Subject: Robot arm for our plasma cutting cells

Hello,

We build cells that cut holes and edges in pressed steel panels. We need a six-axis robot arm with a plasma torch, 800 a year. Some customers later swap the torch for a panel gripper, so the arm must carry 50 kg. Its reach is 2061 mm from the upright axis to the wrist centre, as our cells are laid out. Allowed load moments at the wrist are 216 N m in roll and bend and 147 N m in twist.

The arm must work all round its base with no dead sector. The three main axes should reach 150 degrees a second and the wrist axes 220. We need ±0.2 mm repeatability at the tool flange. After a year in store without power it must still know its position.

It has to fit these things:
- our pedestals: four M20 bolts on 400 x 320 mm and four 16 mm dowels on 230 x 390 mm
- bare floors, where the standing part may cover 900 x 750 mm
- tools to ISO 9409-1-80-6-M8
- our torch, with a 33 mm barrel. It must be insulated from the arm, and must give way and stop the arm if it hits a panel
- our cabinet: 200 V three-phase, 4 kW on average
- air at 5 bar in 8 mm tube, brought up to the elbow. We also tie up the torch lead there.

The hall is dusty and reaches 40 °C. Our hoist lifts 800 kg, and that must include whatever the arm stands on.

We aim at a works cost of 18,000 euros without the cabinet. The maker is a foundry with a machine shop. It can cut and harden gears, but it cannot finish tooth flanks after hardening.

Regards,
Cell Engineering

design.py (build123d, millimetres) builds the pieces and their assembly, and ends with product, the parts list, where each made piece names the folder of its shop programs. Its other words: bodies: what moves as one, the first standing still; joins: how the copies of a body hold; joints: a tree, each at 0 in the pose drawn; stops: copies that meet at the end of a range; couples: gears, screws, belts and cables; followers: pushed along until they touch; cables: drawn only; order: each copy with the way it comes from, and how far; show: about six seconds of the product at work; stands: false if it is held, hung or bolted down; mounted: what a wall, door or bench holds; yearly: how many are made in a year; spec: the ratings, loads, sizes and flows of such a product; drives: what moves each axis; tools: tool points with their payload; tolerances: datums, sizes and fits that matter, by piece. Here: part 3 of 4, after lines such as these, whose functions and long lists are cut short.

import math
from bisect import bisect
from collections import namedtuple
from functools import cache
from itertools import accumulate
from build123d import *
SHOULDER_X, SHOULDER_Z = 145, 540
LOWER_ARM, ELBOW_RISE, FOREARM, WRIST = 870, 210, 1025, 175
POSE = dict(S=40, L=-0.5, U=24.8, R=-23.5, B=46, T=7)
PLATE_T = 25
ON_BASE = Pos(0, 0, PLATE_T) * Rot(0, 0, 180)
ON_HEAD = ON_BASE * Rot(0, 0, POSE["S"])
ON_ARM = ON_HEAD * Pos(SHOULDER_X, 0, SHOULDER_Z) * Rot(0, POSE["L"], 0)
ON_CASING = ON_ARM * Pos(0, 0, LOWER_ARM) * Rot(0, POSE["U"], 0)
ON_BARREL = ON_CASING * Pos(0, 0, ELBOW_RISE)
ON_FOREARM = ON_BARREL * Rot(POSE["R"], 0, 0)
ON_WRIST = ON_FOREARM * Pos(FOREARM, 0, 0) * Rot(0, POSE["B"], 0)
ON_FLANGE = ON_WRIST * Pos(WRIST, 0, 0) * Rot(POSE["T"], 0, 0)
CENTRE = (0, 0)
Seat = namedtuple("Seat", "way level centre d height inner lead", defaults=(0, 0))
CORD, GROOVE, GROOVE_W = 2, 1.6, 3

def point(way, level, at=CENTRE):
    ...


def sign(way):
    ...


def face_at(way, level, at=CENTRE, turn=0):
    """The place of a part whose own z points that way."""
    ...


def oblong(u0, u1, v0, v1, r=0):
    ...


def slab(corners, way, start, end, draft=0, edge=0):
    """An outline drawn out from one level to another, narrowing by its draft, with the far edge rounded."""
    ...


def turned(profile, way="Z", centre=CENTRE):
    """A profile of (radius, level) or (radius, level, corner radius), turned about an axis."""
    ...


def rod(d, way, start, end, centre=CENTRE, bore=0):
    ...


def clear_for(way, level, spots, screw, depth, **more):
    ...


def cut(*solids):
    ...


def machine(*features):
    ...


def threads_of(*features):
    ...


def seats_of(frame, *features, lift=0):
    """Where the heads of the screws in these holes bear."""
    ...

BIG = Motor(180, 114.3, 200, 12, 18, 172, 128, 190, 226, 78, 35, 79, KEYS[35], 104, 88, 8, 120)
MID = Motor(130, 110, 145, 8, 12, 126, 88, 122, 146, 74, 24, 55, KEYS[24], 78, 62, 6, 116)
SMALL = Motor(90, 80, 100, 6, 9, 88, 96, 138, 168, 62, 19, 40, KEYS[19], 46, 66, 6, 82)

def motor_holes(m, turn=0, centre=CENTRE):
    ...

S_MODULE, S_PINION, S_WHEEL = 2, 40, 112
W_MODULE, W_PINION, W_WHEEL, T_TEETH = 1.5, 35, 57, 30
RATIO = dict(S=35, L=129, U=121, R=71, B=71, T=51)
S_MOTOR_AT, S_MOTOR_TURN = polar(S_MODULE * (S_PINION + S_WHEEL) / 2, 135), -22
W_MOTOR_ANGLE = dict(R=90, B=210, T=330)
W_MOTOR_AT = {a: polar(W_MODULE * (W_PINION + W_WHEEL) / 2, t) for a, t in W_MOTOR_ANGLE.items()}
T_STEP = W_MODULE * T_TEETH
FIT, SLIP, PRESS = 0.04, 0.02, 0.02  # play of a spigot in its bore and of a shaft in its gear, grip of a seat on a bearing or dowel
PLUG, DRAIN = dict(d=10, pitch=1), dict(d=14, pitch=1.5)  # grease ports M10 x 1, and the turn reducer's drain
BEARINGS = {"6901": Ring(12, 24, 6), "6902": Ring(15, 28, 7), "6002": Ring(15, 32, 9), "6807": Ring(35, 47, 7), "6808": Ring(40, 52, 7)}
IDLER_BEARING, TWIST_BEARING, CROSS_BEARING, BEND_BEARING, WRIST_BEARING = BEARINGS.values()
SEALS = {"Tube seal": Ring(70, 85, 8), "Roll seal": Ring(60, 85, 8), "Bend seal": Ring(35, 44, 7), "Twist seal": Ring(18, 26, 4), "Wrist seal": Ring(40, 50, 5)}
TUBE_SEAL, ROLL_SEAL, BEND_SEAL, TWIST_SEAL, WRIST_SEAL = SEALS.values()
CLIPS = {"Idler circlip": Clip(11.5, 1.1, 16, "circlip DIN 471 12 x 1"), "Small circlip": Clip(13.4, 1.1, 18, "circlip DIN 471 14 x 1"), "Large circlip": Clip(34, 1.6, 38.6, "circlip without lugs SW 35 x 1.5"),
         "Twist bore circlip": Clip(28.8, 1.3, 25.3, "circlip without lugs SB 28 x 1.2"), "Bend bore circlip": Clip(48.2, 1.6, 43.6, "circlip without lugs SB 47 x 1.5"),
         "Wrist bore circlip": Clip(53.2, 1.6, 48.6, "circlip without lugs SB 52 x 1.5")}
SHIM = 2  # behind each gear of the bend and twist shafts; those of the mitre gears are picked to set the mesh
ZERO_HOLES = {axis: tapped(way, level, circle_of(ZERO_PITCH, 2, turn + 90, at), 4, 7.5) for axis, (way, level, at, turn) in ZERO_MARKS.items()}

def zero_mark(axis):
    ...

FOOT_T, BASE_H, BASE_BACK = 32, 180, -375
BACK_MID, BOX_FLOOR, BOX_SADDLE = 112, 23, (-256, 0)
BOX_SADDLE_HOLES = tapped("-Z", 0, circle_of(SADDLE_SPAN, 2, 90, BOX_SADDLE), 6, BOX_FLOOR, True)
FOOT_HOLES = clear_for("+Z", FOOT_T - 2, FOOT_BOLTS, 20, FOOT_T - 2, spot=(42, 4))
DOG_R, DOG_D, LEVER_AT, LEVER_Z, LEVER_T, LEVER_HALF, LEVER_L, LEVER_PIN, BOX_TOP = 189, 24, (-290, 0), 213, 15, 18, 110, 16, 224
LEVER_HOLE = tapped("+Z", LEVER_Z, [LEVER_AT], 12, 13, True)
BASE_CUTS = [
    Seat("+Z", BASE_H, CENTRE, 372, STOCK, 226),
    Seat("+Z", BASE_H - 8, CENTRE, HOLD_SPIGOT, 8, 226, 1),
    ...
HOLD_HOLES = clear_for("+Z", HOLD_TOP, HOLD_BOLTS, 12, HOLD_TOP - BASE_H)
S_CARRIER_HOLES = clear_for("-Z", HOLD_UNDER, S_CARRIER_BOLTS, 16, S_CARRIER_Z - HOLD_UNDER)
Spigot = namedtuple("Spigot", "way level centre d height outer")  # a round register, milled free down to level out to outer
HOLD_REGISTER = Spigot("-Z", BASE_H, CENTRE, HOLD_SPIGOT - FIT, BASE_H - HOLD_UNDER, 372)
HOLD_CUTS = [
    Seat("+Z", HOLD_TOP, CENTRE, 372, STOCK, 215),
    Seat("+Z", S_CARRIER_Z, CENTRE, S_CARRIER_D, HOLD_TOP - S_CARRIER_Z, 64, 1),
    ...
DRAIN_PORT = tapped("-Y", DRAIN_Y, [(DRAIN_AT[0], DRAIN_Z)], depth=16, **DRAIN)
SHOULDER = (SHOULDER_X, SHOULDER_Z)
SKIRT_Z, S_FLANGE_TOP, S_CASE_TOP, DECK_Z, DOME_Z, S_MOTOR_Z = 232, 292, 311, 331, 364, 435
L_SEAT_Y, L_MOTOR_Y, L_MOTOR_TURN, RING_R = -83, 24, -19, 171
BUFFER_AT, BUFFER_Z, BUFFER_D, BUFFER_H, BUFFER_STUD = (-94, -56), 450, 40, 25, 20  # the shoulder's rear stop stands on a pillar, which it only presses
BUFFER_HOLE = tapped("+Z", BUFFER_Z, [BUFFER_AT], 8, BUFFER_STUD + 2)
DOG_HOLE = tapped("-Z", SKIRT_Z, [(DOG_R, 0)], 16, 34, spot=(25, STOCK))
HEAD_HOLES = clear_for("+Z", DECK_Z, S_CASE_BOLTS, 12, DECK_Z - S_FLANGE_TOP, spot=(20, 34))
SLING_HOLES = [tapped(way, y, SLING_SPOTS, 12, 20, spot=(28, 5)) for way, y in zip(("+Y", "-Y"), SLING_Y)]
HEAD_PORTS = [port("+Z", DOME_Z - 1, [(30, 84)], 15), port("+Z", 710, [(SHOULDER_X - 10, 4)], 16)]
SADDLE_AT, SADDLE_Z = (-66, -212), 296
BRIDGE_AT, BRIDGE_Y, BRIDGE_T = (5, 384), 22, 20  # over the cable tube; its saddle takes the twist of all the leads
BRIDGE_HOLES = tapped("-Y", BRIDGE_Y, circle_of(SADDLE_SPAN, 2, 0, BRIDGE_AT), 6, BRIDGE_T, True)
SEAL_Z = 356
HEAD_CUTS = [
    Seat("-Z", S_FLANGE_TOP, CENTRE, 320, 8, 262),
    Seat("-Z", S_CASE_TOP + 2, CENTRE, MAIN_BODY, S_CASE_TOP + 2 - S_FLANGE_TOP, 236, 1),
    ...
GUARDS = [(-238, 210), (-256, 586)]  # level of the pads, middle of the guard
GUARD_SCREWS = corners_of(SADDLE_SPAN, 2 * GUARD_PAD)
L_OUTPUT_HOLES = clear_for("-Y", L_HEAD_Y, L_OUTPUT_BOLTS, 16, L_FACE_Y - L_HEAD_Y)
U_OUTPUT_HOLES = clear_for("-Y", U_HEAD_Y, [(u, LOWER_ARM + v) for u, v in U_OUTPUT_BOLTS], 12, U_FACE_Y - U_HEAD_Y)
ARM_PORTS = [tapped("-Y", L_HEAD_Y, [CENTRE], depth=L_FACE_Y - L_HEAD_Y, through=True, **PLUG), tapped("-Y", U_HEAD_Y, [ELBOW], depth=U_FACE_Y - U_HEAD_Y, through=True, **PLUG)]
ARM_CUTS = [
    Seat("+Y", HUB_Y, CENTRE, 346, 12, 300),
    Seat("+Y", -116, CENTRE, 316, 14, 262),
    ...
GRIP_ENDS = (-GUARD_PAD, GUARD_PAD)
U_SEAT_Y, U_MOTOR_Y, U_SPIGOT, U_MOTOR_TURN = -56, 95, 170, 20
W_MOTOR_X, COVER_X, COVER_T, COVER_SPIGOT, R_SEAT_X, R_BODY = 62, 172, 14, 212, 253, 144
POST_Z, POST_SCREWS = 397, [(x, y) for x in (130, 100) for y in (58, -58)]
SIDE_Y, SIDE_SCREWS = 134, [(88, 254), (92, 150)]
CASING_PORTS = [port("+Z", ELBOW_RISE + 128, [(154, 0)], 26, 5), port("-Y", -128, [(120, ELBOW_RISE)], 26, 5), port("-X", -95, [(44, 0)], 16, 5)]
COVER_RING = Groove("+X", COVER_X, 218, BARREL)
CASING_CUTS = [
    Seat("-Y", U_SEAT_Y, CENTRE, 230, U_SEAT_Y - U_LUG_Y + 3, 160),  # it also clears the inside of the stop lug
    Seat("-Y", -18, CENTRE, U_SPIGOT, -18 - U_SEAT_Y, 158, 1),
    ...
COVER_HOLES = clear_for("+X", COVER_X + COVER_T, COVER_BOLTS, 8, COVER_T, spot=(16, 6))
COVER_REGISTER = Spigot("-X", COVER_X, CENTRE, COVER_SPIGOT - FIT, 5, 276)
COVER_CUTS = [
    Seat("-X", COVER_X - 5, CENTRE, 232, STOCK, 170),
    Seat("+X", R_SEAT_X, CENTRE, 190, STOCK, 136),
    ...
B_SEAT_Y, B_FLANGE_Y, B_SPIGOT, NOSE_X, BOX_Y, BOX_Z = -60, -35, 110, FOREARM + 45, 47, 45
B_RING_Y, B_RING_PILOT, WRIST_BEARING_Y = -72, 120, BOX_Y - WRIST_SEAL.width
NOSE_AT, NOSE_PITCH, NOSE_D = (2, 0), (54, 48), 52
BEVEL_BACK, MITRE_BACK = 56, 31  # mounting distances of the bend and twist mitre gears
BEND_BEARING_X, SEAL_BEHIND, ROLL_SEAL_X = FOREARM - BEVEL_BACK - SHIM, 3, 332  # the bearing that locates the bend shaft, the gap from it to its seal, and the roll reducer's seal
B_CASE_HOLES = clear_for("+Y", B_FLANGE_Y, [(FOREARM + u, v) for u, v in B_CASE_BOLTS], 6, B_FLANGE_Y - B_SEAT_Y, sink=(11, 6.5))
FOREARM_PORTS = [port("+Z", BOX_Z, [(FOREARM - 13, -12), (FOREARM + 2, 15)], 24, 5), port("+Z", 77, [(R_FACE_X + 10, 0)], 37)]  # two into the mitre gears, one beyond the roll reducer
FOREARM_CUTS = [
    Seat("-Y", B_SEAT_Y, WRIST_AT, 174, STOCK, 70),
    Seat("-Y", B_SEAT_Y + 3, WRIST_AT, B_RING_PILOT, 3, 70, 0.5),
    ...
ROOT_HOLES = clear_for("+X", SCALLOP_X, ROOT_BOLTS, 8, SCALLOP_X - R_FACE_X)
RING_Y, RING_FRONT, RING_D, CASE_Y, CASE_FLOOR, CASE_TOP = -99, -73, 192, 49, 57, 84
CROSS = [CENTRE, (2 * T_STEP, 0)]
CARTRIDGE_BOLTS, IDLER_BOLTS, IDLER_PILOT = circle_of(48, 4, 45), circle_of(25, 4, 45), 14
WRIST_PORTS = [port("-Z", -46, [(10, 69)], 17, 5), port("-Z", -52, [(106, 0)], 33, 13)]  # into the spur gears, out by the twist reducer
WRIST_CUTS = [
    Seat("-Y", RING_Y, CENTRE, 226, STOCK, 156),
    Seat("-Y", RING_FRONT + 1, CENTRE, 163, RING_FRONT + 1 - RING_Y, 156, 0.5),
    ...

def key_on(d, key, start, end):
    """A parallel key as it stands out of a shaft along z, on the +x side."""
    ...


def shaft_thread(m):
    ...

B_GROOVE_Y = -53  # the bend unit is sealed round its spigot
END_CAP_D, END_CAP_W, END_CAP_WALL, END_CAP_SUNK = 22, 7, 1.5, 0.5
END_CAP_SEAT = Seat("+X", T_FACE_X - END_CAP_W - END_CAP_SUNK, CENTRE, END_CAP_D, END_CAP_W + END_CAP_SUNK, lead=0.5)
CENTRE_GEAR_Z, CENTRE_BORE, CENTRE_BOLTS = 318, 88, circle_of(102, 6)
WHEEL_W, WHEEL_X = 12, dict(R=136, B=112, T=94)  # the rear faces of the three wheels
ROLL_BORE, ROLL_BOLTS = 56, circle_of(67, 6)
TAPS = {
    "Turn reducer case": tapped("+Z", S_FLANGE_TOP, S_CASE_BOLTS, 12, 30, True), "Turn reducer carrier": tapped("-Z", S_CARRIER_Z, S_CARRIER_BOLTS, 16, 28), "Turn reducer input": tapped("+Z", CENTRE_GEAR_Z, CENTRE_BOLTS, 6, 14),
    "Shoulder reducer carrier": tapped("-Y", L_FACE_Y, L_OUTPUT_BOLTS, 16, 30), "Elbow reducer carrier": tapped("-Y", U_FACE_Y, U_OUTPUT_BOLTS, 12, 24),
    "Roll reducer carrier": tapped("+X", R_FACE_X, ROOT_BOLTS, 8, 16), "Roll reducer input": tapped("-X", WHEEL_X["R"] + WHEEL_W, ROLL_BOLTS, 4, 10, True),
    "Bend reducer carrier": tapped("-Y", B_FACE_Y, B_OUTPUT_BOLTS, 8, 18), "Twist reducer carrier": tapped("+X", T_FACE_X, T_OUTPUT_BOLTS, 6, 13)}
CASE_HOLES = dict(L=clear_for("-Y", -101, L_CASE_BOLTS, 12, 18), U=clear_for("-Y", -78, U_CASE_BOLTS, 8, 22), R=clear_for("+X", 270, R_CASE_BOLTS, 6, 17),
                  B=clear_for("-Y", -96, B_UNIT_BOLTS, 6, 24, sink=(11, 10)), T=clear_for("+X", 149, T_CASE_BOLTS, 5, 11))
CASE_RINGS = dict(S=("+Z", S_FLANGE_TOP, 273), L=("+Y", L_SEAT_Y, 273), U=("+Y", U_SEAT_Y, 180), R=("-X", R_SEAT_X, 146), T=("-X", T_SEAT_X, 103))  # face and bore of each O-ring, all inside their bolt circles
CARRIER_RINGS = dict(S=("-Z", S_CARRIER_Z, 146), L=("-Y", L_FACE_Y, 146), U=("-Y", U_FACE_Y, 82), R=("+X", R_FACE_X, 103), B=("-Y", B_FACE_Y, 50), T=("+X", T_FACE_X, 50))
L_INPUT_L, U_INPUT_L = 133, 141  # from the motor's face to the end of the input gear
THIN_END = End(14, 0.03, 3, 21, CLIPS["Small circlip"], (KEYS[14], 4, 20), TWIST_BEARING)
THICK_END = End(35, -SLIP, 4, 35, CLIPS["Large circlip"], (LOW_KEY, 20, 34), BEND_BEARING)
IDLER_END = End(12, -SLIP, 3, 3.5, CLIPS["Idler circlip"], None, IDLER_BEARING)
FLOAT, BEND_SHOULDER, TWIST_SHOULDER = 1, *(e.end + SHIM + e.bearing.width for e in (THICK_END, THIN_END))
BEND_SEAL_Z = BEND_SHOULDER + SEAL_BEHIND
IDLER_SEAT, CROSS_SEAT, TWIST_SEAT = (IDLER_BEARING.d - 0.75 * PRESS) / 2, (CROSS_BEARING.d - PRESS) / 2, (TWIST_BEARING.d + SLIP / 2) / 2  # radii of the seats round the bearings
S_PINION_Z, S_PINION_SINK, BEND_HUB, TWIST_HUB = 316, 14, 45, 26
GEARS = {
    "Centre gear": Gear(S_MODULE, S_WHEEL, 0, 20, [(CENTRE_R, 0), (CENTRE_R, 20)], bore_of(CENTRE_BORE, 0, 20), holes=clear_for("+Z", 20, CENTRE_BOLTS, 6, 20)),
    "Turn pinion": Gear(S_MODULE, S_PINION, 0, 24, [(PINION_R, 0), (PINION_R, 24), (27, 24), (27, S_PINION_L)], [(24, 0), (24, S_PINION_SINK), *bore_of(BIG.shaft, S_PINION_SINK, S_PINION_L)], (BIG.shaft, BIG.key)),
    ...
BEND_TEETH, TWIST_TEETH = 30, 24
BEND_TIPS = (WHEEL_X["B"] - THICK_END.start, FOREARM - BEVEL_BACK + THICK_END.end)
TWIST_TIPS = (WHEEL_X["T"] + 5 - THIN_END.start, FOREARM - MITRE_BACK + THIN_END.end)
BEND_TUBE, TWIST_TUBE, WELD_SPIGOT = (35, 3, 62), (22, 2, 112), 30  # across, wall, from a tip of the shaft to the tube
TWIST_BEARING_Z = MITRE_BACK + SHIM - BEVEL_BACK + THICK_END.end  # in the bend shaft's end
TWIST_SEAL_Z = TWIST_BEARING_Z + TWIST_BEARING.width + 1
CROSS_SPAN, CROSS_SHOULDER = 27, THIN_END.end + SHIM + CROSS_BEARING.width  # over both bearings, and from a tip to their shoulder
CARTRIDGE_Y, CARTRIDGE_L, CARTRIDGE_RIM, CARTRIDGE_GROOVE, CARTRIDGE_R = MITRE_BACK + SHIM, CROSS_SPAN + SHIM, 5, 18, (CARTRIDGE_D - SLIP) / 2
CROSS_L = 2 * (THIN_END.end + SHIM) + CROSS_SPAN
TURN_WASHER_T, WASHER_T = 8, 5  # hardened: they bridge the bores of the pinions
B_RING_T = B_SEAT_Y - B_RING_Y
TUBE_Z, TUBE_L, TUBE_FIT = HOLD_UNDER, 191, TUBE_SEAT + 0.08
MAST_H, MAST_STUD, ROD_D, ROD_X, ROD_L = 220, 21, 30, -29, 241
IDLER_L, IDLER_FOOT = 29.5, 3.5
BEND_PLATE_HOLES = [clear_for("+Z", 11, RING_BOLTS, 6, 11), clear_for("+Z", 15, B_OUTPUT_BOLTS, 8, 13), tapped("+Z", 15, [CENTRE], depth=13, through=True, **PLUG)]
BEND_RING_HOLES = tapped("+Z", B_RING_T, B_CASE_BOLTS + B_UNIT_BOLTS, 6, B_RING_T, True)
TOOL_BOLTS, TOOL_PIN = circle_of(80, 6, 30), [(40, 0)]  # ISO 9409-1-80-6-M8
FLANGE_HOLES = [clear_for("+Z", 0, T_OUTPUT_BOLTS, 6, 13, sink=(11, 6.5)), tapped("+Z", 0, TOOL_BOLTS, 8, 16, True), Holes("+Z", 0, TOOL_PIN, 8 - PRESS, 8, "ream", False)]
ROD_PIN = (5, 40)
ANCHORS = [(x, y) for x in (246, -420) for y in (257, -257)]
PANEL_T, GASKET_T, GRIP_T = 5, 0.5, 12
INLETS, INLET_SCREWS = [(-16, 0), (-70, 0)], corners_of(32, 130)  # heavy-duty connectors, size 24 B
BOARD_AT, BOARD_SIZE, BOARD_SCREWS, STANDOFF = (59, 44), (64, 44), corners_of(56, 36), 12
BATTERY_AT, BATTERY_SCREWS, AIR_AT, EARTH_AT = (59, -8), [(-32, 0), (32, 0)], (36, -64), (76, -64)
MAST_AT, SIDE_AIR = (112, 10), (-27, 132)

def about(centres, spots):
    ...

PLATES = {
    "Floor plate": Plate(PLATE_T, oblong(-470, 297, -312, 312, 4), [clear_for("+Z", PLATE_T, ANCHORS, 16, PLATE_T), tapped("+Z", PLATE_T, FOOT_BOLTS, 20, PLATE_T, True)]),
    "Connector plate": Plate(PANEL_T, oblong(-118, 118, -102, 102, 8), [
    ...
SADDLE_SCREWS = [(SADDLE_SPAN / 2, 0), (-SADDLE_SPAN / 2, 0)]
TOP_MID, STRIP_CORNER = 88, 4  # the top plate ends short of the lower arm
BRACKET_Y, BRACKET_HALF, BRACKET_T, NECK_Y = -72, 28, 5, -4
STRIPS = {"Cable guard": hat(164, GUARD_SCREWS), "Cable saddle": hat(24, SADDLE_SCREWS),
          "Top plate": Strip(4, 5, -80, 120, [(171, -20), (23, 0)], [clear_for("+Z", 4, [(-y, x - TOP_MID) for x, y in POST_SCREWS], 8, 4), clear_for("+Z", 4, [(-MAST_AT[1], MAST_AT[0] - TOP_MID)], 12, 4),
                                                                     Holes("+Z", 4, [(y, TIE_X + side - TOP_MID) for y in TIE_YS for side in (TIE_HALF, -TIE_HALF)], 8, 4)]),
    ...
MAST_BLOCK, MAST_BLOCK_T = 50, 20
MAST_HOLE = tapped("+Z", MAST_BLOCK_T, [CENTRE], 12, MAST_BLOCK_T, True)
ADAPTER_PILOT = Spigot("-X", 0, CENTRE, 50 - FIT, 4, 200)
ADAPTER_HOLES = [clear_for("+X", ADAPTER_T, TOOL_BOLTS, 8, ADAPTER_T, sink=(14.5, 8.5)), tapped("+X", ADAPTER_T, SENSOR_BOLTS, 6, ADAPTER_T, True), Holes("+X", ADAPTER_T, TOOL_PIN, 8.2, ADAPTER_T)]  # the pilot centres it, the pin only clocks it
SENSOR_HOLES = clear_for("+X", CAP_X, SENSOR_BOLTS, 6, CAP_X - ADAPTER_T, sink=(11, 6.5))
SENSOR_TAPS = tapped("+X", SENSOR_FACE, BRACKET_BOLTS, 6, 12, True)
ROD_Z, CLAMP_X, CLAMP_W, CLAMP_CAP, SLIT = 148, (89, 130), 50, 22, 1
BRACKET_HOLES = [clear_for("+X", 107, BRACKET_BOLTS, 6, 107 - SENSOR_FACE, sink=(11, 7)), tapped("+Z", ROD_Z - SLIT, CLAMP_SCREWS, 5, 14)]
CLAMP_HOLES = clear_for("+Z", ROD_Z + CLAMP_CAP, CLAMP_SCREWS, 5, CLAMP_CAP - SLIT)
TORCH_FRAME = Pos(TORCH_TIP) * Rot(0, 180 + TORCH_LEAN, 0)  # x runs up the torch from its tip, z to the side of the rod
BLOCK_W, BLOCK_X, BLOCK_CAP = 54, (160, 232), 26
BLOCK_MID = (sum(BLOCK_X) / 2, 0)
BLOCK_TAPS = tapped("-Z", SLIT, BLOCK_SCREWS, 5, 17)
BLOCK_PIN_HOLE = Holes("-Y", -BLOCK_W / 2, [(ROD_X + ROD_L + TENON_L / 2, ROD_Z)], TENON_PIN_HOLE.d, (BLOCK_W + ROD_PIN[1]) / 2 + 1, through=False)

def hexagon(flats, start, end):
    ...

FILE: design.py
def make_grease_plug():
    with BuildPart() as p:
        add(turned([(0, -8), (5, -8), (5, 0), (7, 0), (7, 3, 0.5), (0, 3)]))
        cut(hexagon(5, -2, 3))
    return p.part


def make_floor_anchor():
    with BuildPart() as p:
        add([hexagon(24, 0, 10), rod(16, "Z", -PLATE_T, 0)])  # what lies in the floor is left off
    return p.part


def nut(d, flats, height):
    with BuildPart() as p:
        add(hexagon(flats, 0, height))
        cut(rod(d, "Z", 0, height))
    return p.part


def dowel(d, length):
    return turned([(0, 0), (0.4 * d, 0), (d / 2, d / 10), (d / 2, length - d / 10), (0.4 * d, length), (0, length)])


UNION_MOUTH, UNION_L = (30, 0, 14), 14  # where the elbow takes its tube, and the length of the threaded end


def make_air_union():
    reach, _, height = UNION_MOUTH
    with BuildPart() as p:
        add([hexagon(19, 0, 5), rod(16, "Z", -UNION_L, height + 9), rod(14, "X", 0, reach, (0, height))])
        cut(rod(8, "Z", -UNION_L, height + 5), rod(8.1, "X", 0, reach, (0, height)))
    return p.part


def make_standoff():
    with BuildPart() as p:
        add(hexagon(5.5, 0, STANDOFF))
        cut(rod(3, "Z", 0, STANDOFF))
    return p.part


def make_base_connector():
    with BuildPart() as p:
        add([slab(oblong(-21.5, 21.5, -70, 70, 4), "Z", 0, 5), slab(oblong(-17, 17, -55, 55, 3), "Z", -18, 28)])
        cut(slab(oblong(-14, 14, -52, 52, 2), "Z", 14, 28))
        add([slab(oblong(-4, 27, v - 1, v + 1), "Z", 14, 22) for v in (56, -56)] + [rod(8, "Y", -57, 57, (27, 18))])  # the locking lever
        machine(clear_for("+Z", 5, INLET_SCREWS, 4, 5))
    return p.part


def make_battery_clip():
    with BuildPart() as p:
        add([slab(oblong(-38, 38, -8, 8, 4), "Z", 0, 3), slab(oblong(-16, 16, -17, 17), "Z", 0, 17)])
        cut(slab(oblong(-16, 16, -15.5, 15.5), "Z", 3, 17))
        machine(clear_for("+Z", 3, BATTERY_SCREWS, 4, 3))
    return p.part


def make_battery_pack():
    return slab(oblong(-15.5, 15.5, 3, 19, 4), "X", -26, 26)


def make_bearing_inner(name):
    bore, outside, width = BEARINGS[name]
    return rod(bore + 0.32 * (outside - bore), "Z", 0, width, bore=bore)


def make_bearing_outer(name):
    """The outer ring with the balls and shields."""
    bore, outside, width = BEARINGS[name]
    shield, ring = bore / 2 + 0.16 * (outside - bore) + 0.02, bore / 2 + 0.38 * (outside - bore)
    return turned([(shield, 0.3), (ring, 0.3), (ring, 0), (outside / 2, 0), (outside / 2, width), (ring, width), (ring, width - 0.3), (shield, width - 0.3)])


def make_o_ring(bore, stretched=False):
    """Round a spigot it is stretched into its groove."""
    with BuildPart() as p:
        Torus((bore + CORD + (CORD - GROOVE) * stretched) / 2, CORD / 2)
    return p.part


def make_circlip(name):
    """The face that bears lies at z = 0."""
    clip = CLIPS[name]
    bore, d = sorted((clip.groove, clip.edge))
    with BuildPart() as p:
        add(rod(d, "Z", 0.1 - clip.width, 0, bore=bore))
        cut(slab(oblong(-d, 0, -d / 16, d / 16), "Z", -clip.width, 0))
    return p.part


def make_shaft_seal(name):
    """Its open side, at z = 0, faces the grease."""
    bore, d, width = SEALS[name]
    r, step = bore / 2, (d - bore) / 10
    return turned([(r, width / 4), (r + step, width / 8), (r + 2 * step, 0.75 * width), (d / 2 - step, 0.75 * width), (d / 2 - step, 0), (d / 2, 0), (d / 2, width), (r + step, width)])


def make_end_cap():
    """Its open side, at z = 0, faces the grease."""
    r, floor = END_CAP_D / 2, END_CAP_W - END_CAP_WALL
    return turned([(0, floor), (r - END_CAP_WALL, floor), (r - END_CAP_WALL, 0), (r - 0.5, 0), (r, 0.5), (r, END_CAP_W), (0, END_CAP_W)])


def make_drain_plug():
    with BuildPart() as p:
        add(rod(DRAIN["d"], "Z", -13, -3))
        cut(hexagon(7, -8, 0))
    return p.part


def make_lever_screw():
    with BuildPart() as p:
        add(turned([(0, -18), (6, -18), (6, 0), (LEVER_PIN / 2, 0), (LEVER_PIN / 2, LEVER_T + 1), (12, LEVER_T + 1), (12, LEVER_T + 12, 1), (0, LEVER_T + 12)]))
        cut(hexagon(8, LEVER_T + 6, LEVER_T + 12))
    return p.part


def make_shoulder_buffer(): return turned([(0, -BUFFER_STUD), (4, -BUFFER_STUD), (4, 0), (BUFFER_D / 2, 0), (BUFFER_D / 2, BUFFER_H, 3), (0, BUFFER_H)])
def make_twist_shim(): return rod(21, "Z", 0, SHIM, bore=15.1)
def make_key(e): return key_on(e.d, *e.key)
def make_foot_washer(): return rod(37, "Z", 0, 3, bore=21)
def make_tool_dowel(): return dowel(8, 16)
def make_rod_pin(): return dowel(*ROD_PIN)
def make_earth_nut(): return nut(6, 10, 5.2)
def make_union_nut(): return nut(16, 19, 4)


# ---------------------------------------------------------------- where every copy sits, by the body that carries it
S_PHASE, W_PHASE = 180 / S_PINION, W_MOTOR_ANGLE["R"]  # turns that put teeth into gaps
B_PHASE, MITRE_PHASE = W_PHASE - POSE["R"] + 180 / BEND_TEETH, 180 / TWIST_TEETH
S_MOTOR, S_ROTOR = (ON_HEAD * face_at("+Z", S_MOTOR_Z, S_MOTOR_AT, turn) for turn in (S_MOTOR_TURN + 180, S_PHASE))
L_MOTOR = ON_HEAD * face_at("+Y", L_MOTOR_Y, SHOULDER, L_MOTOR_TURN - 90)
U_MOTOR = ON_CASING * face_at("+Y", U_MOTOR_Y, CENTRE, U_MOTOR_TURN + 180)
W_MOTORS = [ON_BARREL * face_at("-X", W_MOTOR_X, at, 90) for at in W_MOTOR_AT.values()]
AT_SHOULDER, AT_NOSE = ON_HEAD * Pos(SHOULDER_X, 0, SHOULDER_Z), ON_FOREARM * Pos(FOREARM, 0, 0)
PANEL = ON_BASE * face_at("-X", BASE_BACK, (0, BACK_MID), 180)
HATCH = PANEL * Pos(0, 0, PANEL_T)
BOARD, BATTERY = HATCH * face_at("-Z", -STANDOFF, BOARD_AT), HATCH * face_at("-Z", 0, BATTERY_AT)
LOW_SADDLE = ON_BASE * face_at("+Z", BOX_FLOOR, BOX_SADDLE, 90)
LEVER, BRIDGE = ON_BASE * face_at("+Z", LEVER_Z, LEVER_AT), ON_HEAD * face_at("-Y", BRIDGE_Y, BRIDGE_AT)
SADDLE, GUARD_PLACES = ON_HEAD * face_at("+Z", SADDLE_Z, SADDLE_AT), [ON_ARM * face_at("-Y", y, (0, z)) for y, z in GUARDS]
TOP, NOSE = ON_CASING * face_at("+Z", POST_Z, (TOP_MID, 0), -90), ON_FOREARM * face_at("+X", NOSE_X + GASKET_T, NOSE_AT)
BEND_PLATE, SIDE_COVER, FLANGE = ON_WRIST * face_at("-Y", RING_Y), ON_WRIST * face_at("+Y", CASE_TOP + GASKET_T), ON_FLANGE * face_at("+X", 0)
HARNESS_BRACKET, TORCH = ON_CASING * Pos(0, BRACKET_Y, POST_Z + 4), ON_FLANGE * TORCH_FRAME
CAP_PLATE = TORCH * face_at("-Z", -BLOCK_CAP, BLOCK_MID)
BEND_ENDS = [ON_BARREL * face_at(way, x, turn=W_PHASE) for way, x in zip(("+X", "-X"), BEND_TIPS)]
TWIST_ENDS = [ON_BARREL * face_at(way, x, turn=W_PHASE) for way, x in zip(("+X", "-X"), TWIST_TIPS)]
CROSS_TIP, IDLER_AT = MITRE_BACK - THIN_END.end, (T_STEP, 0)
GEAR_TOP = CROSS_TIP + CROSS_L - THIN_END.start

B_INPUT_END, T_INPUT_END = AT_NOSE * face_at("-Y", THICK_END.end - BEVEL_BACK, turn=B_PHASE), ON_WRIST * face_at("+X", 2 * T_STEP + CROSS_TIP, turn=MITRE_PHASE)
PIVOT = AT_NOSE * face_at("+Y", WRIST_BEARING_Y - WRIST_BEARING.width)
CROSS_ENDS = [[ON_WRIST * face_at("+Y", CROSS_TIP, at), ON_WRIST * face_at("-Y", CROSS_TIP + CROSS_L, at)] for at in CROSS]
IDLER = ON_WRIST * face_at("-Y", GEAR_TOP, IDLER_AT)


def along(place, z):
    return place * Pos(0, 0, z)


def on_face(frame, way, level, spots):
    return [frame * face_at(way, level, s) for s in spots]


def ring_in(frame, groove):
    return along(frame * face_at(*groove[:2]), -GROOVE / 2)


def grip_under(saddle, y=0):
    return saddle * face_at("-Y", y + GRIP_T / 2)


def motor_screws(m, *frames):
    return [at for frame in frames for at in on_face(frame, "+Z", m.flange, motor_holes(m))]


def motor_cases(size, *frames):
    return {f"{size} {part}": frames for part in ("stator", "brake", "encoder")}


def from_tips(ends, z):
    return [along(end, z) for end in ends]


def behind_gears(ends, e):
    return from_tips(ends, e.end + SHIM)


def round_twist_gears(*ends):
    return {"Small circlip": from_tips(ends, THIN_END.start), "Twist shim": from_tips(ends, THIN_END.end)}


def zero_pointer(name, frame, axis):
    return {name: [frame * zero_mark(axis)], "Zero screw": seats_of(frame, ZERO_HOLES[axis], lift=2)}


def wrist_rotor(axis, word):
    front = ON_BARREL * face_at("+X", WHEEL_X[axis] + WHEEL_W + 1, W_MOTOR_AT[axis], W_MOTOR_ANGLE[axis])
    return {"Wrist rotor": [ON_BARREL * face_at("-X", W_MOTOR_X, W_MOTOR_AT[axis], W_MOTOR_ANGLE[axis])], f"{word} pinion": [front * Rot(180, 0, 0)], "Pinion washer": [front], f"{word} pinion screw": [along(front, WASHER_T)]}


def cross_shaft(k):
    ends = CROSS_ENDS[k]
    return {"Cross shaft": ends[:1], "Twist mitre gear": [ON_WRIST * face_at("+Y", 0, CROSS[k])], "Cross gear": [ON_WRIST * face_at("-Y", GEAR_TOP, CROSS[k])],
            "Cross bearing inner": behind_gears(ends, THIN_END), "Small key": ends, **round_twist_gears(*ends)}


PLACES = {
    "base": {
        "Floor plate": [along(ON_BASE, -PLATE_T)], "Floor anchor": on_face(ON_BASE, "+Z", 0, ANCHORS), "Base": [ON_BASE], "Foot washer": seats_of(ON_BASE, FOOT_HOLES), "Foot screw": seats_of(ON_BASE, FOOT_HOLES, lift=3),
        "Hold ring": [ON_BASE], "Hold screw": seats_of(ON_BASE, HOLD_HOLES), "Cable tube": [along(ON_BASE, TUBE_Z)], "Drain plug": seats_of(ON_BASE, DRAIN_PORT), "Lever screw": [LEVER],
        "Turn reducer carrier": [ON_BASE], "Turn carrier screw": seats_of(ON_BASE, S_CARRIER_HOLES), "O-ring 146 x 2": [ring_in(ON_BASE, CARRIER_RINGS["S"])],
        "Connector plate": [PANEL], "Plate screw": seats_of(PANEL, PLATES["Connector plate"].holes[0]), "Base connector": on_face(PANEL, "+Z", PANEL_T, INLETS), "Connector screw": on_face(PANEL, "+Z", PANEL_T + 5, about(INLETS, INLET_SCREWS)),
        "Air union": [PANEL * face_at("+Z", PANEL_T, AIR_AT, -25)], "Union nut": on_face(PANEL, "-Z", 0, [AIR_AT]), "Earth screw": on_face(PANEL, "-Z", 0, [EARTH_AT]), "Earth nut": [HATCH * Pos(*EARTH_AT, z) for z in (0, 5.2)],
        "Cable saddle": [LOW_SADDLE], "Cable grip": [grip_under(LOW_SADDLE)], "Guard screw": on_face(LOW_SADDLE, "+Z", 2, SADDLE_SCREWS),
        "Battery hatch": [HATCH], "Hatch screw": seats_of(HATCH, PLATES["Battery hatch"].holes[0]), "Battery clip": [BATTERY], "Battery pack": [BATTERY], "Battery screw": on_face(BATTERY, "+Z", 3, BATTERY_SCREWS), "Battery board": [BOARD],
        "Standoff": on_face(BOARD, "-Z", 0, BOARD_SCREWS), "Standoff screw": seats_of(HATCH, PLATES["Battery hatch"].holes[1]), "Board screw": on_face(BOARD, "+Z", 1.6, BOARD_SCREWS)},
    "head": {
        "Turning head": [ON_HEAD], "Turn reducer case": [ON_HEAD], "Turn case screw": seats_of(ON_HEAD, HEAD_HOLES), "Tube seal": [along(ON_HEAD, SEAL_Z - TUBE_SEAL.width)],
        "Dog screw": seats_of(ON_HEAD, DOG_HOLE), "Shoulder buffer": seats_of(ON_HEAD, BUFFER_HOLE),
        "Shoulder reducer case": [AT_SHOULDER], "Shoulder case screw": seats_of(AT_SHOULDER, CASE_HOLES["L"]), "O-ring 273 x 2": [ring_in(ON_HEAD, CASE_RINGS["S"]), ring_in(AT_SHOULDER, CASE_RINGS["L"])],
        **motor_cases("Main", S_MOTOR, L_MOTOR), "Main motor screw": motor_screws(BIG, S_MOTOR, L_MOTOR), "O-ring 120 x 2": [along(at, GROOVE / 2) for at in (S_MOTOR, L_MOTOR)],
        "Sling screw": seats_of(ON_HEAD, *SLING_HOLES), "Grease plug": seats_of(ON_HEAD, *HEAD_PORTS), "Cable saddle": [SADDLE, BRIDGE], "Trunk grip": [grip_under(SADDLE)], "Cable grip": [grip_under(BRIDGE)],
        "Guard screw": [at for saddle in (SADDLE, BRIDGE) for at in on_face(saddle, "+Z", 2, SADDLE_SCREWS)]},
    "lower arm": {
        "Lower arm": [ON_ARM], "Shoulder reducer carrier": [ON_ARM], "Shoulder output screw": seats_of(ON_ARM, L_OUTPUT_HOLES), "O-ring 146 x 2": [ring_in(ON_ARM, CARRIER_RINGS["L"])],
        "Elbow reducer carrier": [along(ON_ARM, LOWER_ARM)], "Elbow output screw": seats_of(ON_ARM, U_OUTPUT_HOLES), "O-ring 82 x 2": [ring_in(along(ON_ARM, LOWER_ARM), CARRIER_RINGS["U"])],
        "Grease plug": seats_of(ON_ARM, *ARM_PORTS), "Cable guard": GUARD_PLACES, "Guard screw": [at for guard in GUARD_PLACES for at in on_face(guard, "+Z", 2, GUARD_SCREWS)],
        "Trunk grip": [grip_under(guard, end) for guard, end in zip(GUARD_PLACES, GRIP_ENDS)], **zero_pointer("Zero plate", ON_ARM, "L")},
    "casing": {
        "Elbow casing": [ON_CASING], "Elbow reducer case": [ON_CASING], "Elbow case screw": seats_of(ON_CASING, CASE_HOLES["U"]), "O-ring 180 x 2": [ring_in(ON_CASING, CASE_RINGS["U"])],
        **motor_cases("Elbow", U_MOTOR), "Elbow motor screw": motor_screws(MID, U_MOTOR), "O-ring 116 x 2": [along(U_MOTOR, GROOVE / 2)],
        **motor_cases("Wrist", *W_MOTORS), "Wrist motor screw": motor_screws(SMALL, *W_MOTORS), "O-ring 82 x 2": [along(at, GROOVE / 2) for at in W_MOTORS], "O-ring 218 x 2": [ring_in(ON_BARREL, COVER_RING)],
        "Gear cover": [ON_BARREL], "Gear cover screw": seats_of(ON_BARREL, COVER_HOLES), "Roll reducer case": [ON_BARREL], "Roll case screw": seats_of(ON_BARREL, CASE_HOLES["R"]), "O-ring 146 x 2": [ring_in(ON_BARREL, CASE_RINGS["R"])],
        "Grease plug": seats_of(ON_CASING, *CASING_PORTS), **zero_pointer("Zero pointer", ON_BARREL, "R"), "Harness bracket": [HARNESS_BRACKET], "Harness bracket screw": seats_of(HARNESS_BRACKET, *STRIPS["Harness bracket"].holes),
        "Top plate": [TOP], "Top plate screw": seats_of(TOP, STRIPS["Top plate"].holes[0])[::2], "Lead mast": on_face(ON_CASING, "+Z", POST_Z + 4, [MAST_AT]), "Mast block": on_face(ON_CASING, "+Z", POST_Z - MAST_BLOCK_T, [MAST_AT]),
        "Side plate": [ON_CASING * face_at("-Y", SIDE_Y + PANEL_T)], "Plate screw": on_face(ON_CASING, "+Y", SIDE_Y + PANEL_T, SIDE_SCREWS),
        "Air union": on_face(ON_CASING, "+Y", SIDE_Y + PANEL_T, [SIDE_AIR]), "Union nut": on_face(ON_CASING, "-Y", SIDE_Y, [SIDE_AIR])},
    "forearm": {
        "Forearm": [ON_FOREARM], "Roll reducer carrier": [ON_FOREARM], "Root screw": seats_of(ON_FOREARM, ROOT_HOLES), "O-ring 103 x 2": [ring_in(ON_FOREARM, CARRIER_RINGS["R"])],
        "Bend ring": [AT_NOSE * face_at("+Y", B_RING_Y)], "Bend case screw": seats_of(ON_FOREARM, B_CASE_HOLES), "Bend reducer case": [AT_NOSE], "Bend unit screw": seats_of(AT_NOSE, CASE_HOLES["B"]),
        "O-ring 106 x 2": [AT_NOSE * face_at("+Y", B_GROOVE_Y + GROOVE_W / 2)], "Roll seal": [ON_FOREARM * face_at("+X", ROLL_SEAL_X)],
        **dict.fromkeys(("Bend bearing outer", "Bend bore circlip"), behind_gears(BEND_ENDS[1:], THICK_END)), "Bend seal": from_tips(BEND_ENDS[1:], BEND_SEAL_Z),
        **dict.fromkeys(("Wrist bearing outer", "Wrist bore circlip"), [PIVOT]), "Wrist seal": [along(PIVOT, WRIST_BEARING.width)],
        "Nose gasket": [along(NOSE, -GASKET_T)], "Nose cover": [NOSE], "Nose screw": seats_of(NOSE, *PLATES["Nose cover"].holes), "Grease plug": seats_of(ON_FOREARM, *FOREARM_PORTS)},
    "wrist": {
        "Wrist body": [ON_WRIST], "Bend reducer carrier": [ON_WRIST], "Bend plate": [BEND_PLATE], "Ring screw": seats_of(BEND_PLATE, BEND_PLATE_HOLES[0]), "Bend output screw": seats_of(BEND_PLATE, BEND_PLATE_HOLES[1]),
        "O-ring 50 x 2": [ring_in(ON_WRIST, CARRIER_RINGS["B"])], "Wrist bearing inner": [PIVOT], "O-ring 36 x 2": on_face(ON_WRIST, "+Y", CARTRIDGE_Y + CARTRIDGE_GROOVE + GROOVE_W / 2, CROSS),
        "Bearing cartridge": on_face(ON_WRIST, "+Y", CARTRIDGE_Y, CROSS), "Cartridge screw": on_face(ON_WRIST, "+Y", CARTRIDGE_Y + CARTRIDGE_L, about(CROSS, CARTRIDGE_BOLTS) + about([IDLER_AT], IDLER_BOLTS)),
        "Cross bearing outer": behind_gears(CROSS_ENDS[0] + CROSS_ENDS[1], THIN_END), "Idler pin": on_face(ON_WRIST, "+Y", CASE_FLOOR - IDLER_FOOT, [IDLER_AT]), "Idler bearing inner": [IDLER, along(IDLER, 6)], "Idler circlip": [IDLER],
        "Side gasket": [along(SIDE_COVER, -GASKET_T)], "Side cover": [SIDE_COVER], "Side cover screw": seats_of(SIDE_COVER, PLATES["Side cover"].holes[0]), "Grease plug": seats_of(BEND_PLATE, BEND_PLATE_HOLES[2]) + seats_of(ON_WRIST, *WRIST_PORTS),
        "Twist reducer case": [ON_WRIST], "Twist case screw": seats_of(ON_WRIST, CASE_HOLES["T"]), "O-ring 103 x 2": [ring_in(ON_WRIST, CASE_RINGS["T"])],
        "Zero plate": [ON_WRIST * zero_mark("B")], "Zero pointer": [ON_WRIST * zero_mark("T")], "Zero screw": seats_of(ON_WRIST, ZERO_HOLES["B"], ZERO_HOLES["T"], lift=2)},
    "flange": {
        "Twist reducer carrier": [ON_FLANGE * Pos(-WRIST, 0, 0)], "O-ring 50 x 2": [ring_in(ON_WRIST, CARRIER_RINGS["T"])], "Tool flange": [FLANGE], "Flange screw": seats_of(FLANGE, FLANGE_HOLES[0]),
        "End cap": [ON_WRIST * face_at(*END_CAP_SEAT[:2])], "Tool dowel": on_face(ON_FLANGE, "+X", -8, TOOL_PIN), **dict.fromkeys(("Adapter", "Sensor body", "Sensor cap", "Sensor stem", "Tool bracket", "Clamp cap"), [ON_FLANGE]),
        "Adapter screw": seats_of(ON_FLANGE, ADAPTER_HOLES[0]), "Sensor screw": seats_of(ON_FLANGE, SENSOR_HOLES), "Bracket screw": seats_of(ON_FLANGE, BRACKET_HOLES[0]), "Clamp screw": seats_of(ON_FLANGE, CLAMP_HOLES),
        "Torch rod": on_face(ON_FLANGE, "+X", ROD_X, [(0, ROD_Z)]), **dict.fromkeys(("Torch block", "Torch block cap", "Torch body", "Torch nozzle"), [TORCH]),
        "Rod pin": on_face(ON_FLANGE, "-Y", ROD_PIN[1] / 2, BLOCK_PIN_HOLE.spots), "Torch cap plate": [CAP_PLATE], "Torch screw": seats_of(CAP_PLATE, *PLATES["Torch cap plate"].holes)},
    "S input": {"Turn reducer input": [ON_HEAD], "Centre gear": [along(ON_HEAD, CENTRE_GEAR_Z)], "Centre gear screw": seats_of(along(ON_HEAD, CENTRE_GEAR_Z), GEARS["Centre gear"].holes)},
    "S rotor": {"Main rotor": [S_ROTOR], "Turn pinion": [along(S_ROTOR, S_PINION_Z - S_MOTOR_Z)], "Turn pinion washer": on_face(ON_HEAD, "-Z", S_PINION_Z + S_PINION_SINK, [S_MOTOR_AT]),
                "Turn pinion screw": on_face(ON_HEAD, "-Z", S_PINION_Z + S_PINION_SINK - TURN_WASHER_T, [S_MOTOR_AT])},
    "L rotor": {"Main rotor": [L_MOTOR], "Shoulder reducer input": [L_MOTOR], "Shoulder input screw": [L_MOTOR * face_at("-Z", -L_INPUT_L)]},
    "U rotor": {"Elbow rotor": [U_MOTOR], "Elbow reducer input": [U_MOTOR], "Elbow input screw": [U_MOTOR * face_at("-Z", -U_INPUT_L)]},
    "R rotor": wrist_rotor("R", "Roll"), "B rotor": wrist_rotor("B", "Bend"), "T rotor": wrist_rotor("T", "Twist"),
    "R input": {"Roll reducer input": [ON_BARREL * Rot(W_PHASE, 0, 0)], "Roll wheel": [ON_BARREL * face_at("+X", WHEEL_X["R"], turn=W_PHASE)],
                "Roll wheel screw": on_face(ON_BARREL * Rot(W_PHASE, 0, 0), "-X", WHEEL_X["R"], ROLL_BOLTS), "Bend bearing outer": behind_gears(BEND_ENDS[:1], THICK_END), "Bend seal": from_tips(BEND_ENDS[:1], BEND_SEAL_Z)},
    "B shaft": {"Bend tube": [along(BEND_ENDS[0], BEND_TUBE[2])], "Bend shaft end": BEND_ENDS, "Large key": BEND_ENDS, "Large circlip": from_tips(BEND_ENDS, THICK_END.start) + [end * face_at("-Z", BEND_SHOULDER) for end in BEND_ENDS],
                "Bend wheel": [along(BEND_ENDS[0], THICK_END.start)], "Bend mitre gear": [along(BEND_ENDS[1], THICK_END.end - BEVEL_BACK)], "Bend spacer": from_tips(BEND_ENDS, THICK_END.end),
                "Bend bearing inner": behind_gears(BEND_ENDS[::-1], THICK_END), "Twist bearing outer": behind_gears(TWIST_ENDS, THIN_END), "Twist bore circlip": from_tips(BEND_ENDS[1:], TWIST_BEARING_Z), "Twist seal": from_tips(BEND_ENDS, TWIST_SEAL_Z)},
    "B input": {"Bend reducer input": [AT_NOSE * Rot(0, -B_PHASE, 0)], "Bend mitre gear": [AT_NOSE * face_at("-Y", 0, turn=B_PHASE)], "Large circlip": [along(B_INPUT_END, THICK_END.start)],
                "Bend spacer": [along(B_INPUT_END, THICK_END.end)], "Large key": [B_INPUT_END]},
    "T shaft": {"Twist tube": [along(TWIST_ENDS[0], TWIST_TUBE[2])], "Twist shaft end": TWIST_ENDS, "Small key": TWIST_ENDS, **round_twist_gears(*TWIST_ENDS), "Twist wheel": [along(TWIST_ENDS[0], WHEEL_X["T"] - TWIST_TIPS[0])],
                "Twist mitre gear": [along(TWIST_ENDS[1], -CROSS_TIP)], "Twist bearing inner": behind_gears(TWIST_ENDS, THIN_END)},
    "upper cross shaft": cross_shaft(0),
    "idler": {"Idler gear": [IDLER * Rot(0, 0, 180 / T_TEETH)], "Idler bearing outer": [IDLER, along(IDLER, 6)]},
    "lower cross shaft": cross_shaft(1),
    "T input": {"Twist reducer input": [ON_WRIST * Rot(MITRE_PHASE, 0, 0)], "Twist mitre gear": [ON_WRIST * face_at("+X", 2 * T_STEP, turn=MITRE_PHASE)], "Small key": [T_INPUT_END], **round_twist_gears(T_INPUT_END)},
    "stop lever": {"Stop lever": [LEVER]}}
KINDS = list(dict.fromkeys(name for pieces in PLACES.values() for name in pieces))
COPIES = {f"{name}-{k}": copy for name in KINDS for k, copy in enumerate(((link, at) for link, pieces in PLACES.items() for at in pieces.get(name, ())), 1)}


def copies(name, *numbers):
    return [f"{name}-{k}" for k in numbers] or [c for c in COPIES if c.rpartition("-")[0] == name]


def places(name):
    return [COPIES[c][1] for c in copies(name)]


# ---------------------------------------------------------------- materials and finishes
WHITE, BLACK, DARK, STEEL, ZINC, BROWN = "#eceee4 paint", "#141416 paint", "blackened steel", "steel", "zinc steel", "#6b3626 plastic"
IRON, CAST_LIGHT, MILD, CASE_STEEL, LIGHT = "cast iron", "aluminium A356", "mild steel S235", "case-hardening steel 16MnCr5", "aluminium 6061-T6"
# Screws that bear on or go into aluminium are tightened to half the torque of their class, and those of the two split clamps to 2 N m.
SCREWS = {  # ISO 4762, 12.9: thread, length, finish
    "Foot screw": (20, 55, DARK), "Hold screw": (12, 50, WHITE), "Turn carrier screw": (16, 55, DARK), "Turn case screw": (12, 65, WHITE), "Centre gear screw": (6, 30, DARK), "Turn pinion screw": (8, 50, DARK),
    "Main motor screw": (12, 35, DARK), "Sling screw": (12, 16, DARK), "Shoulder case screw": (12, 40, DARK), "Shoulder input screw": (8, 70, DARK), "Shoulder output screw": (16, 50, WHITE),
    "Elbow output screw": (12, 40, WHITE), "Elbow case screw": (8, 35, WHITE), "Elbow input screw": (6, 100, DARK), "Elbow motor screw": (8, 25, DARK), "Wrist motor screw": (6, 20, DARK),
    "Roll pinion screw": (6, 65, DARK), "Bend pinion screw": (6, 40, DARK), "Twist pinion screw": (6, 20, DARK), "Gear cover screw": (8, 30, WHITE), "Roll case screw": (6, 30, WHITE), "Roll wheel screw": (4, 20, DARK),
    "Root screw": (8, 80, WHITE), "Bend case screw": (6, 30, WHITE), "Nose screw": (4, 10, WHITE), "Bend output screw": (8, 30, WHITE), "Ring screw": (6, 25, WHITE), "Cartridge screw": (4, 12, DARK),
    "Side cover screw": (5, 14, WHITE), "Twist case screw": (5, 20, WHITE), "Flange screw": (6, 16, DARK), "Adapter screw": (8, 16, DARK), "Sensor screw": (6, 50, DARK), "Bracket screw": (6, 25, DARK),
    "Clamp screw": (5, 35, DARK), "Torch screw": (5, 45, ZINC), "Plate screw": (6, 14, ZINC), "Guard screw": (6, 10, ZINC), "Top plate screw": (8, 16, ZINC), "Zero screw": (4, 8, ZINC),
    "Dog screw": (16, 30, WHITE), "Bend unit screw": (6, 25, DARK), "Harness bracket screw": (8, 20, ZINC),
    "Connector screw": (4, 10, ZINC), "Hatch screw": (4, 10, ZINC), "Battery screw": (4, 8, ZINC), "Earth screw": (6, 20, ZINC), "Standoff screw": (3, 10, ZINC), "Board screw": (3, 6, ZINC)}
LOCKED = [f"{word} screw" for word in (  # those that turn with a gear, lie among gears, or stretch too little to stay tight
    "Centre gear", "Turn pinion", "Shoulder input", "Elbow input", "Roll pinion", "Bend pinion", "Twist pinion", "Roll wheel", "Cartridge", "Nose", "Side cover", "Adapter", "Clamp", "Torch", "Plate", "Guard", "Top plate", "Harness bracket", "Zero", "Sling", "Dog")]
MADE = {  # material, finish, holes
    "Base": (IRON, WHITE, [*BASE_CUTS, BOX_SADDLE_HOLES, LEVER_HOLE]), "Hold ring": (IRON, WHITE, [DRAIN_PORT]), "Turning head": (IRON, WHITE, [*HEAD_CUTS, *HEAD_PORTS, BUFFER_HOLE, BRIDGE_HOLES]),
    "Lower arm": ("ductile iron", WHITE, [*ARM_CUTS, ZERO_HOLES["L"]]),
    "Elbow casing": ("ductile iron", WHITE, CASING_CUTS + CASING_PORTS), "Gear cover": (IRON, WHITE, [*COVER_CUTS, ZERO_HOLES["R"]]),
    "Forearm": (CAST_LIGHT, WHITE, FOREARM_CUTS + FOREARM_PORTS), "Wrist body": (CAST_LIGHT, WHITE, [*WRIST_CUTS, *WRIST_PORTS, ZERO_HOLES["B"], ZERO_HOLES["T"]]),
    **dict.fromkeys(GEARS, (CASE_STEEL, STEEL, [])), **dict.fromkeys(("Bend tube", "Twist tube", "Bend shaft end", "Twist shaft end"), ("structural steel S355", STEEL, [])),
    **dict.fromkeys(("Cable tube", "Cross shaft", "Bearing cartridge", "Idler pin", "Bend spacer", "Turn pinion washer", "Pinion washer"), ("steel C45", STEEL, [])),
    "Bend ring": (LIGHT, WHITE, [BEND_RING_HOLES]), "Mast block": (MILD, WHITE, [MAST_HOLE]), "Stop lever": ("structural steel S355", ZINC, []),
    "Bend plate": ("steel C45", WHITE, BEND_PLATE_HOLES), "Tool flange": ("steel C45", "brass", FLANGE_HOLES), "Lead mast": (MILD, DARK, []),
    **{name: (material, finish, PLATES[name].holes) for name, material, finish in (
        ("Floor plate", MILD, "#8f969b paint"), ("Connector plate", MILD, ZINC), ("Side cover", MILD, WHITE), ("Nose cover", MILD, WHITE), ("Side plate", MILD, BLACK), ("Zero plate", "stainless steel 304", "stainless steel"),
        ("Battery hatch", MILD, ZINC), ("Torch cap plate", "stainless steel 304", "stainless steel"), ("Cable grip", "rubber NBR", "black rubber"), ("Trunk grip", "rubber NBR", "black rubber"),
        ("Side gasket", "card", "#d9d6c8 card"), ("Nose gasket", "card", "#d9d6c8 card"))},
    **dict.fromkeys(STRIPS, (MILD, BLACK, [])), "Zero pointer": ("stainless steel 304", "stainless steel", []), "Battery board": ("FR4", "green plastic", []),
    "Adapter": (LIGHT, "aluminium", ADAPTER_HOLES), "Tool bracket": (LIGHT, "aluminium", BRACKET_HOLES), "Clamp cap": (LIGHT, "aluminium", []),
    "Torch rod": ("phenolic laminate", BROWN, []), "Torch block": ("phenolic laminate", BROWN, [BLOCK_TAPS]), "Torch block cap": ("phenolic laminate", BROWN, [])}
Rating = namedtuple("Rating", "watts torque top_rpm brake amps")
# The motors are wound for speed: at the full speed of their axes they give back 164 V (L), 147 V (U) and 160 V (T) of the 200 V.
MOTORS = {  # sizes, rating, grams of stator, rotor, brake and encoder
    "Main": (BIG, Rating(4400, 28.4, 4000, 43, 40), (12500, 6000, 4000, 500)), "Elbow": (MID, Rating(1800, 11.5, 4000, 19.6, 17), (5600, 2900, 2100, 400)), "Wrist": (SMALL, Rating(1000, 3.2, 6000, 3.2, 6), (2300, 1100, 900, 200))}
UNITS = {  # axis, rated N m, finish of the case, grams of case, carrier and input
    "Turn": ("S", 1960, DARK, (15000, 27000, 5000)), "Shoulder": ("L", 3130, DARK, (13500, 29000, 1500)), "Elbow": ("U", 1225, WHITE, (7500, 10000, 600)),
    "Roll": ("R", 280, WHITE, (3000, 8000, 2300)), "Bend": ("B", 280, WHITE, (2100, 2400, 600)), "Twist": ("T", 150, WHITE, (1200, 1700, 150))}
THREAD_OF = lambda d, pitch, start, end, male=True: [{"male": male, "d": d, "pitch": pitch, "from": [0, 0, start], "to": [0, 0, end]}]
SENSOR, TORCH_UNIT = "pneumatic collision sensor, 130 mm, with 24 V switch", "plasma machine torch, 33 mm barrel, 60 A"


def bought(what, finish, material="steel", **more):
    return {"bought": what, "finish": finish, "material": material, **more}


PIECES = {
    **{name: {"folder": name.lower().replace(" ", "_"), "material": material, "finish": finish, "threads": threads_of(*holes)} for name, (material, finish, holes) in MADE.items()},
    **{name: {"bought": f"ISO4762 M{d}x{length}" + " with thread lock" * (name in LOCKED), "finish": finish} for name, (d, length, finish) in SCREWS.items()},
    **{f"{size} {part}": bought(f"AC servo motor 200 V {rating.watts} W {rating.torque} N m at {rating.amps} A, {rating.top_rpm} rpm at most, {m.side} mm flange, with absolute encoder, shaft seal and 24 V holding brake {rating.brake} N m",
                                STEEL if part == "rotor" else BLACK, grams=g, threads=threads_of(shaft_thread(m)) * (part == "rotor"))
       for size, (m, rating, grams) in MOTORS.items() for part, g in zip(("stator", "rotor", "brake", "encoder"), grams)},
    **{f"{word} reducer {part}": bought(f"cycloidal reducer {RATIO[axis]}:1, {torque} N m, with main bearings and oil seal, {axis} axis", finish if part == "case" or axis == "R" else STEEL, grams=g, threads=threads_of(TAPS.get(f"{word} reducer {part}")))
       for word, (axis, torque, finish, grams) in UNITS.items() for part, g in zip(("case", "carrier", "input"), grams)},
    **{f"{word} bearing {ring}": bought(f"{kind} {size}", STEEL) for ring in ("inner", "outer")
       for word, kind, size in (("Bend", "sealed ball bearing", "6807"), ("Wrist", "sealed ball bearing", "6808"), ("Twist", "BEARING", "6902"), ("Cross", "BEARING", "6002"), ("Idler", "BEARING", "6901"))},
    **{name: bought(f"ORING {name.split()[1]}x{CORD}", "black rubber", "rubber NBR") for name in KINDS if name.startswith("O-ring")},

    "Bend mitre gear": bought(f"hardened mitre gear, module 2, {BEND_TEETH} teeth, bore {THICK_END.d} with keyway", STEEL), "Twist mitre gear": bought(f"hardened mitre gear, module 1.5, {TWIST_TEETH} teeth, bore {THIN_END.d} with keyway", STEEL),
    "Small key": bought("parallel key DIN 6885 A 5 x 5 x 16", STEEL), "Large key": bought("parallel key DIN 6885-3 A 6 x 4 x 14", STEEL),
    **{name: bought(clip.sold_as, DARK, "spring steel", flexible=True) for name, clip in CLIPS.items()}, "Twist shim": bought("pack of shim rings DIN 988 15 x 21, 2 mm", STEEL),
    **{name: bought("shaft seal DIN 3760 A {} x {} x {}".format(*seal), "black rubber", "rubber NBR" if seal in (TUBE_SEAL, WRIST_SEAL) else "rubber FKM") for name, seal in SEALS.items()},  # FKM on the fast shafts
    "End cap": bought(f"end cap seal EC {END_CAP_D} x {END_CAP_W}", "black rubber", "rubber NBR"),
    "Drain plug": bought("taper screw plug DIN 906 M14 x 1.5", ZINC, threads=THREAD_OF(*DRAIN.values(), -3, -13)), "Lever screw": bought("shoulder screw ISO 7379 16 x 16, M12, with thread lock", DARK, threads=THREAD_OF(12, 1.75, 0, -18)),
    "Shoulder buffer": bought("polyurethane stop buffer 40 x 25 with M8 stud", "black rubber", "TPU", threads=THREAD_OF(8, 1.25, 0, -BUFFER_STUD)),
    "Grease plug": bought("screw plug DIN 908 M10 x 1 with captive seal", ZINC, threads=THREAD_OF(*PLUG.values(), 0, -8)),
    "Floor anchor": bought("floor anchor bolt M16", ZINC), "Foot washer": {"bought": "ISO7089 M20", "finish": DARK}, "Earth nut": {"bought": "ISO4032 M6"},
    "Tool dowel": {"bought": "ISO2338 8x16"}, "Rod pin": {"bought": "ISO2338 {}x{}".format(*ROD_PIN)},
    "Standoff": bought("hexagon spacer M3 x 12, tapped through", "brass", "brass", threads=THREAD_OF(3, 0.5, 0, STANDOFF, False)),
    "Air union": bought("bulkhead push-in elbow union for 8 mm air tube, M16 x 1", "chrome", "brass", threads=THREAD_OF(16, 1, 0, -UNION_L)),
    "Union nut": bought("bulkhead nut M16 x 1, 19 across flats", "chrome", "brass", threads=THREAD_OF(16, 1, 0, 4, False)),
    "Base connector": bought("heavy-duty keyed modular connector, size 24 B, with locking lever, 690 V, contacts to 100 A", "grey paint", "aluminium", grams=380),
    "Battery pack": bought("lithium battery pack 3.6 V 5 Ah, primary, with fuse and keyed plug", "black plastic", "ABS", grams=40), "Battery clip": bought("nylon spring clip, 31 mm", "white plastic", "PA6"),
    "Sensor body": bought(SENSOR, "#77756e paint", "aluminium", grams=1000), "Sensor cap": bought(SENSOR, "#e08a1c paint", "aluminium", grams=300), "Sensor stem": bought(SENSOR, STEEL, grams=400, threads=threads_of(SENSOR_TAPS)),
    "Torch body": bought(TORCH_UNIT, "black plastic", "PA6-GF30", grams=700), "Torch nozzle": bought(TORCH_UNIT, "copper", "copper", grams=60)}
PIECES["Lead mast"]["threads"] = THREAD_OF(12, 1.75, -3, -MAST_STUD)


def fit_of(f):
    """The band of a bore or spigot that locates its neighbour; its play or grip is in the size."""
    return {"at": list(point(f.way, f.level + sign(f.way) * f.height / 2, f.centre)), "d": f.d, "size": ("H" if isinstance(f, Seat) else "h") + ("7" if isinstance(f, Seat) and f.d <= 100 else "8")}


def bearing_seats(e, *levels):
    return [{"at": [0, 0, z], "d": e.bearing.bore + PRESS / 2, "size": "h6"} for z in levels]


def gear_seats(*levels):
    return [{"at": [0, 0, z], "d": THIN_END.d + THIN_END.grip, "size": "h6"} for z in levels]


TOLERANCES = {
    **{name: {"features": [fit_of(f) for f in features if isinstance(f, Spigot) or isinstance(f, Seat) and f.lead]} for name, features in (
        ("Base", BASE_CUTS), ("Hold ring", [HOLD_REGISTER, *HOLD_CUTS]), ("Turning head", HEAD_CUTS), ("Lower arm", ARM_CUTS), ("Elbow casing", CASING_CUTS),
        ("Gear cover", [COVER_REGISTER, *COVER_CUTS]), ("Forearm", FOREARM_CUTS), ("Wrist body", WRIST_CUTS))},
    "Bearing cartridge": {"features": [{"at": [0, 0, z], "d": 2 * CROSS_SEAT, "size": "H7"} for z in (4, CARTRIDGE_L - 6)] + [{"at": [0, 0, 10], "d": 2 * CARTRIDGE_R, "size": "h6"}]},
    "Bend shaft end": {"features": [{"at": [0, 0, TWIST_BEARING_Z + 3], "d": 2 * TWIST_SEAT, "size": "H6"}, *bearing_seats(THICK_END, BEND_SHOULDER - 3)]},
    "Twist shaft end": {"features": bearing_seats(THIN_END, TWIST_SHOULDER - 3) + gear_seats(12)},
    "Cross shaft": {"features": bearing_seats(THIN_END, CROSS_SHOULDER - 4, CROSS_L - CROSS_SHOULDER + 4) + gear_seats(12, CROSS_L - 12)},
    "Idler pin": {"features": bearing_seats(IDLER_END, IDLER_L - 9)},
    "Idler gear": {"features": [{"at": [0, 0, IDLER_BEARING.width], "d": 2 * IDLER_SEAT, "size": "JS6"}]},
    "Bend ring": {"features": [{"at": [0, 0, B_RING_T + 1], "d": B_RING_PILOT - FIT, "size": "h8"}]},
    "Cable tube": {"features": [{"at": [0, 0, 16], "d": TUBE_FIT, "size": "h6"}]},
    "Tool flange": {"features": [{"at": [*at, -3], "d": d, "size": "H7", "position": 0.03} for at, d in ((CENTRE, 50), (*TOOL_PIN, 8 - PRESS))]},
    "Adapter": {"features": [fit_of(ADAPTER_PILOT)]}}
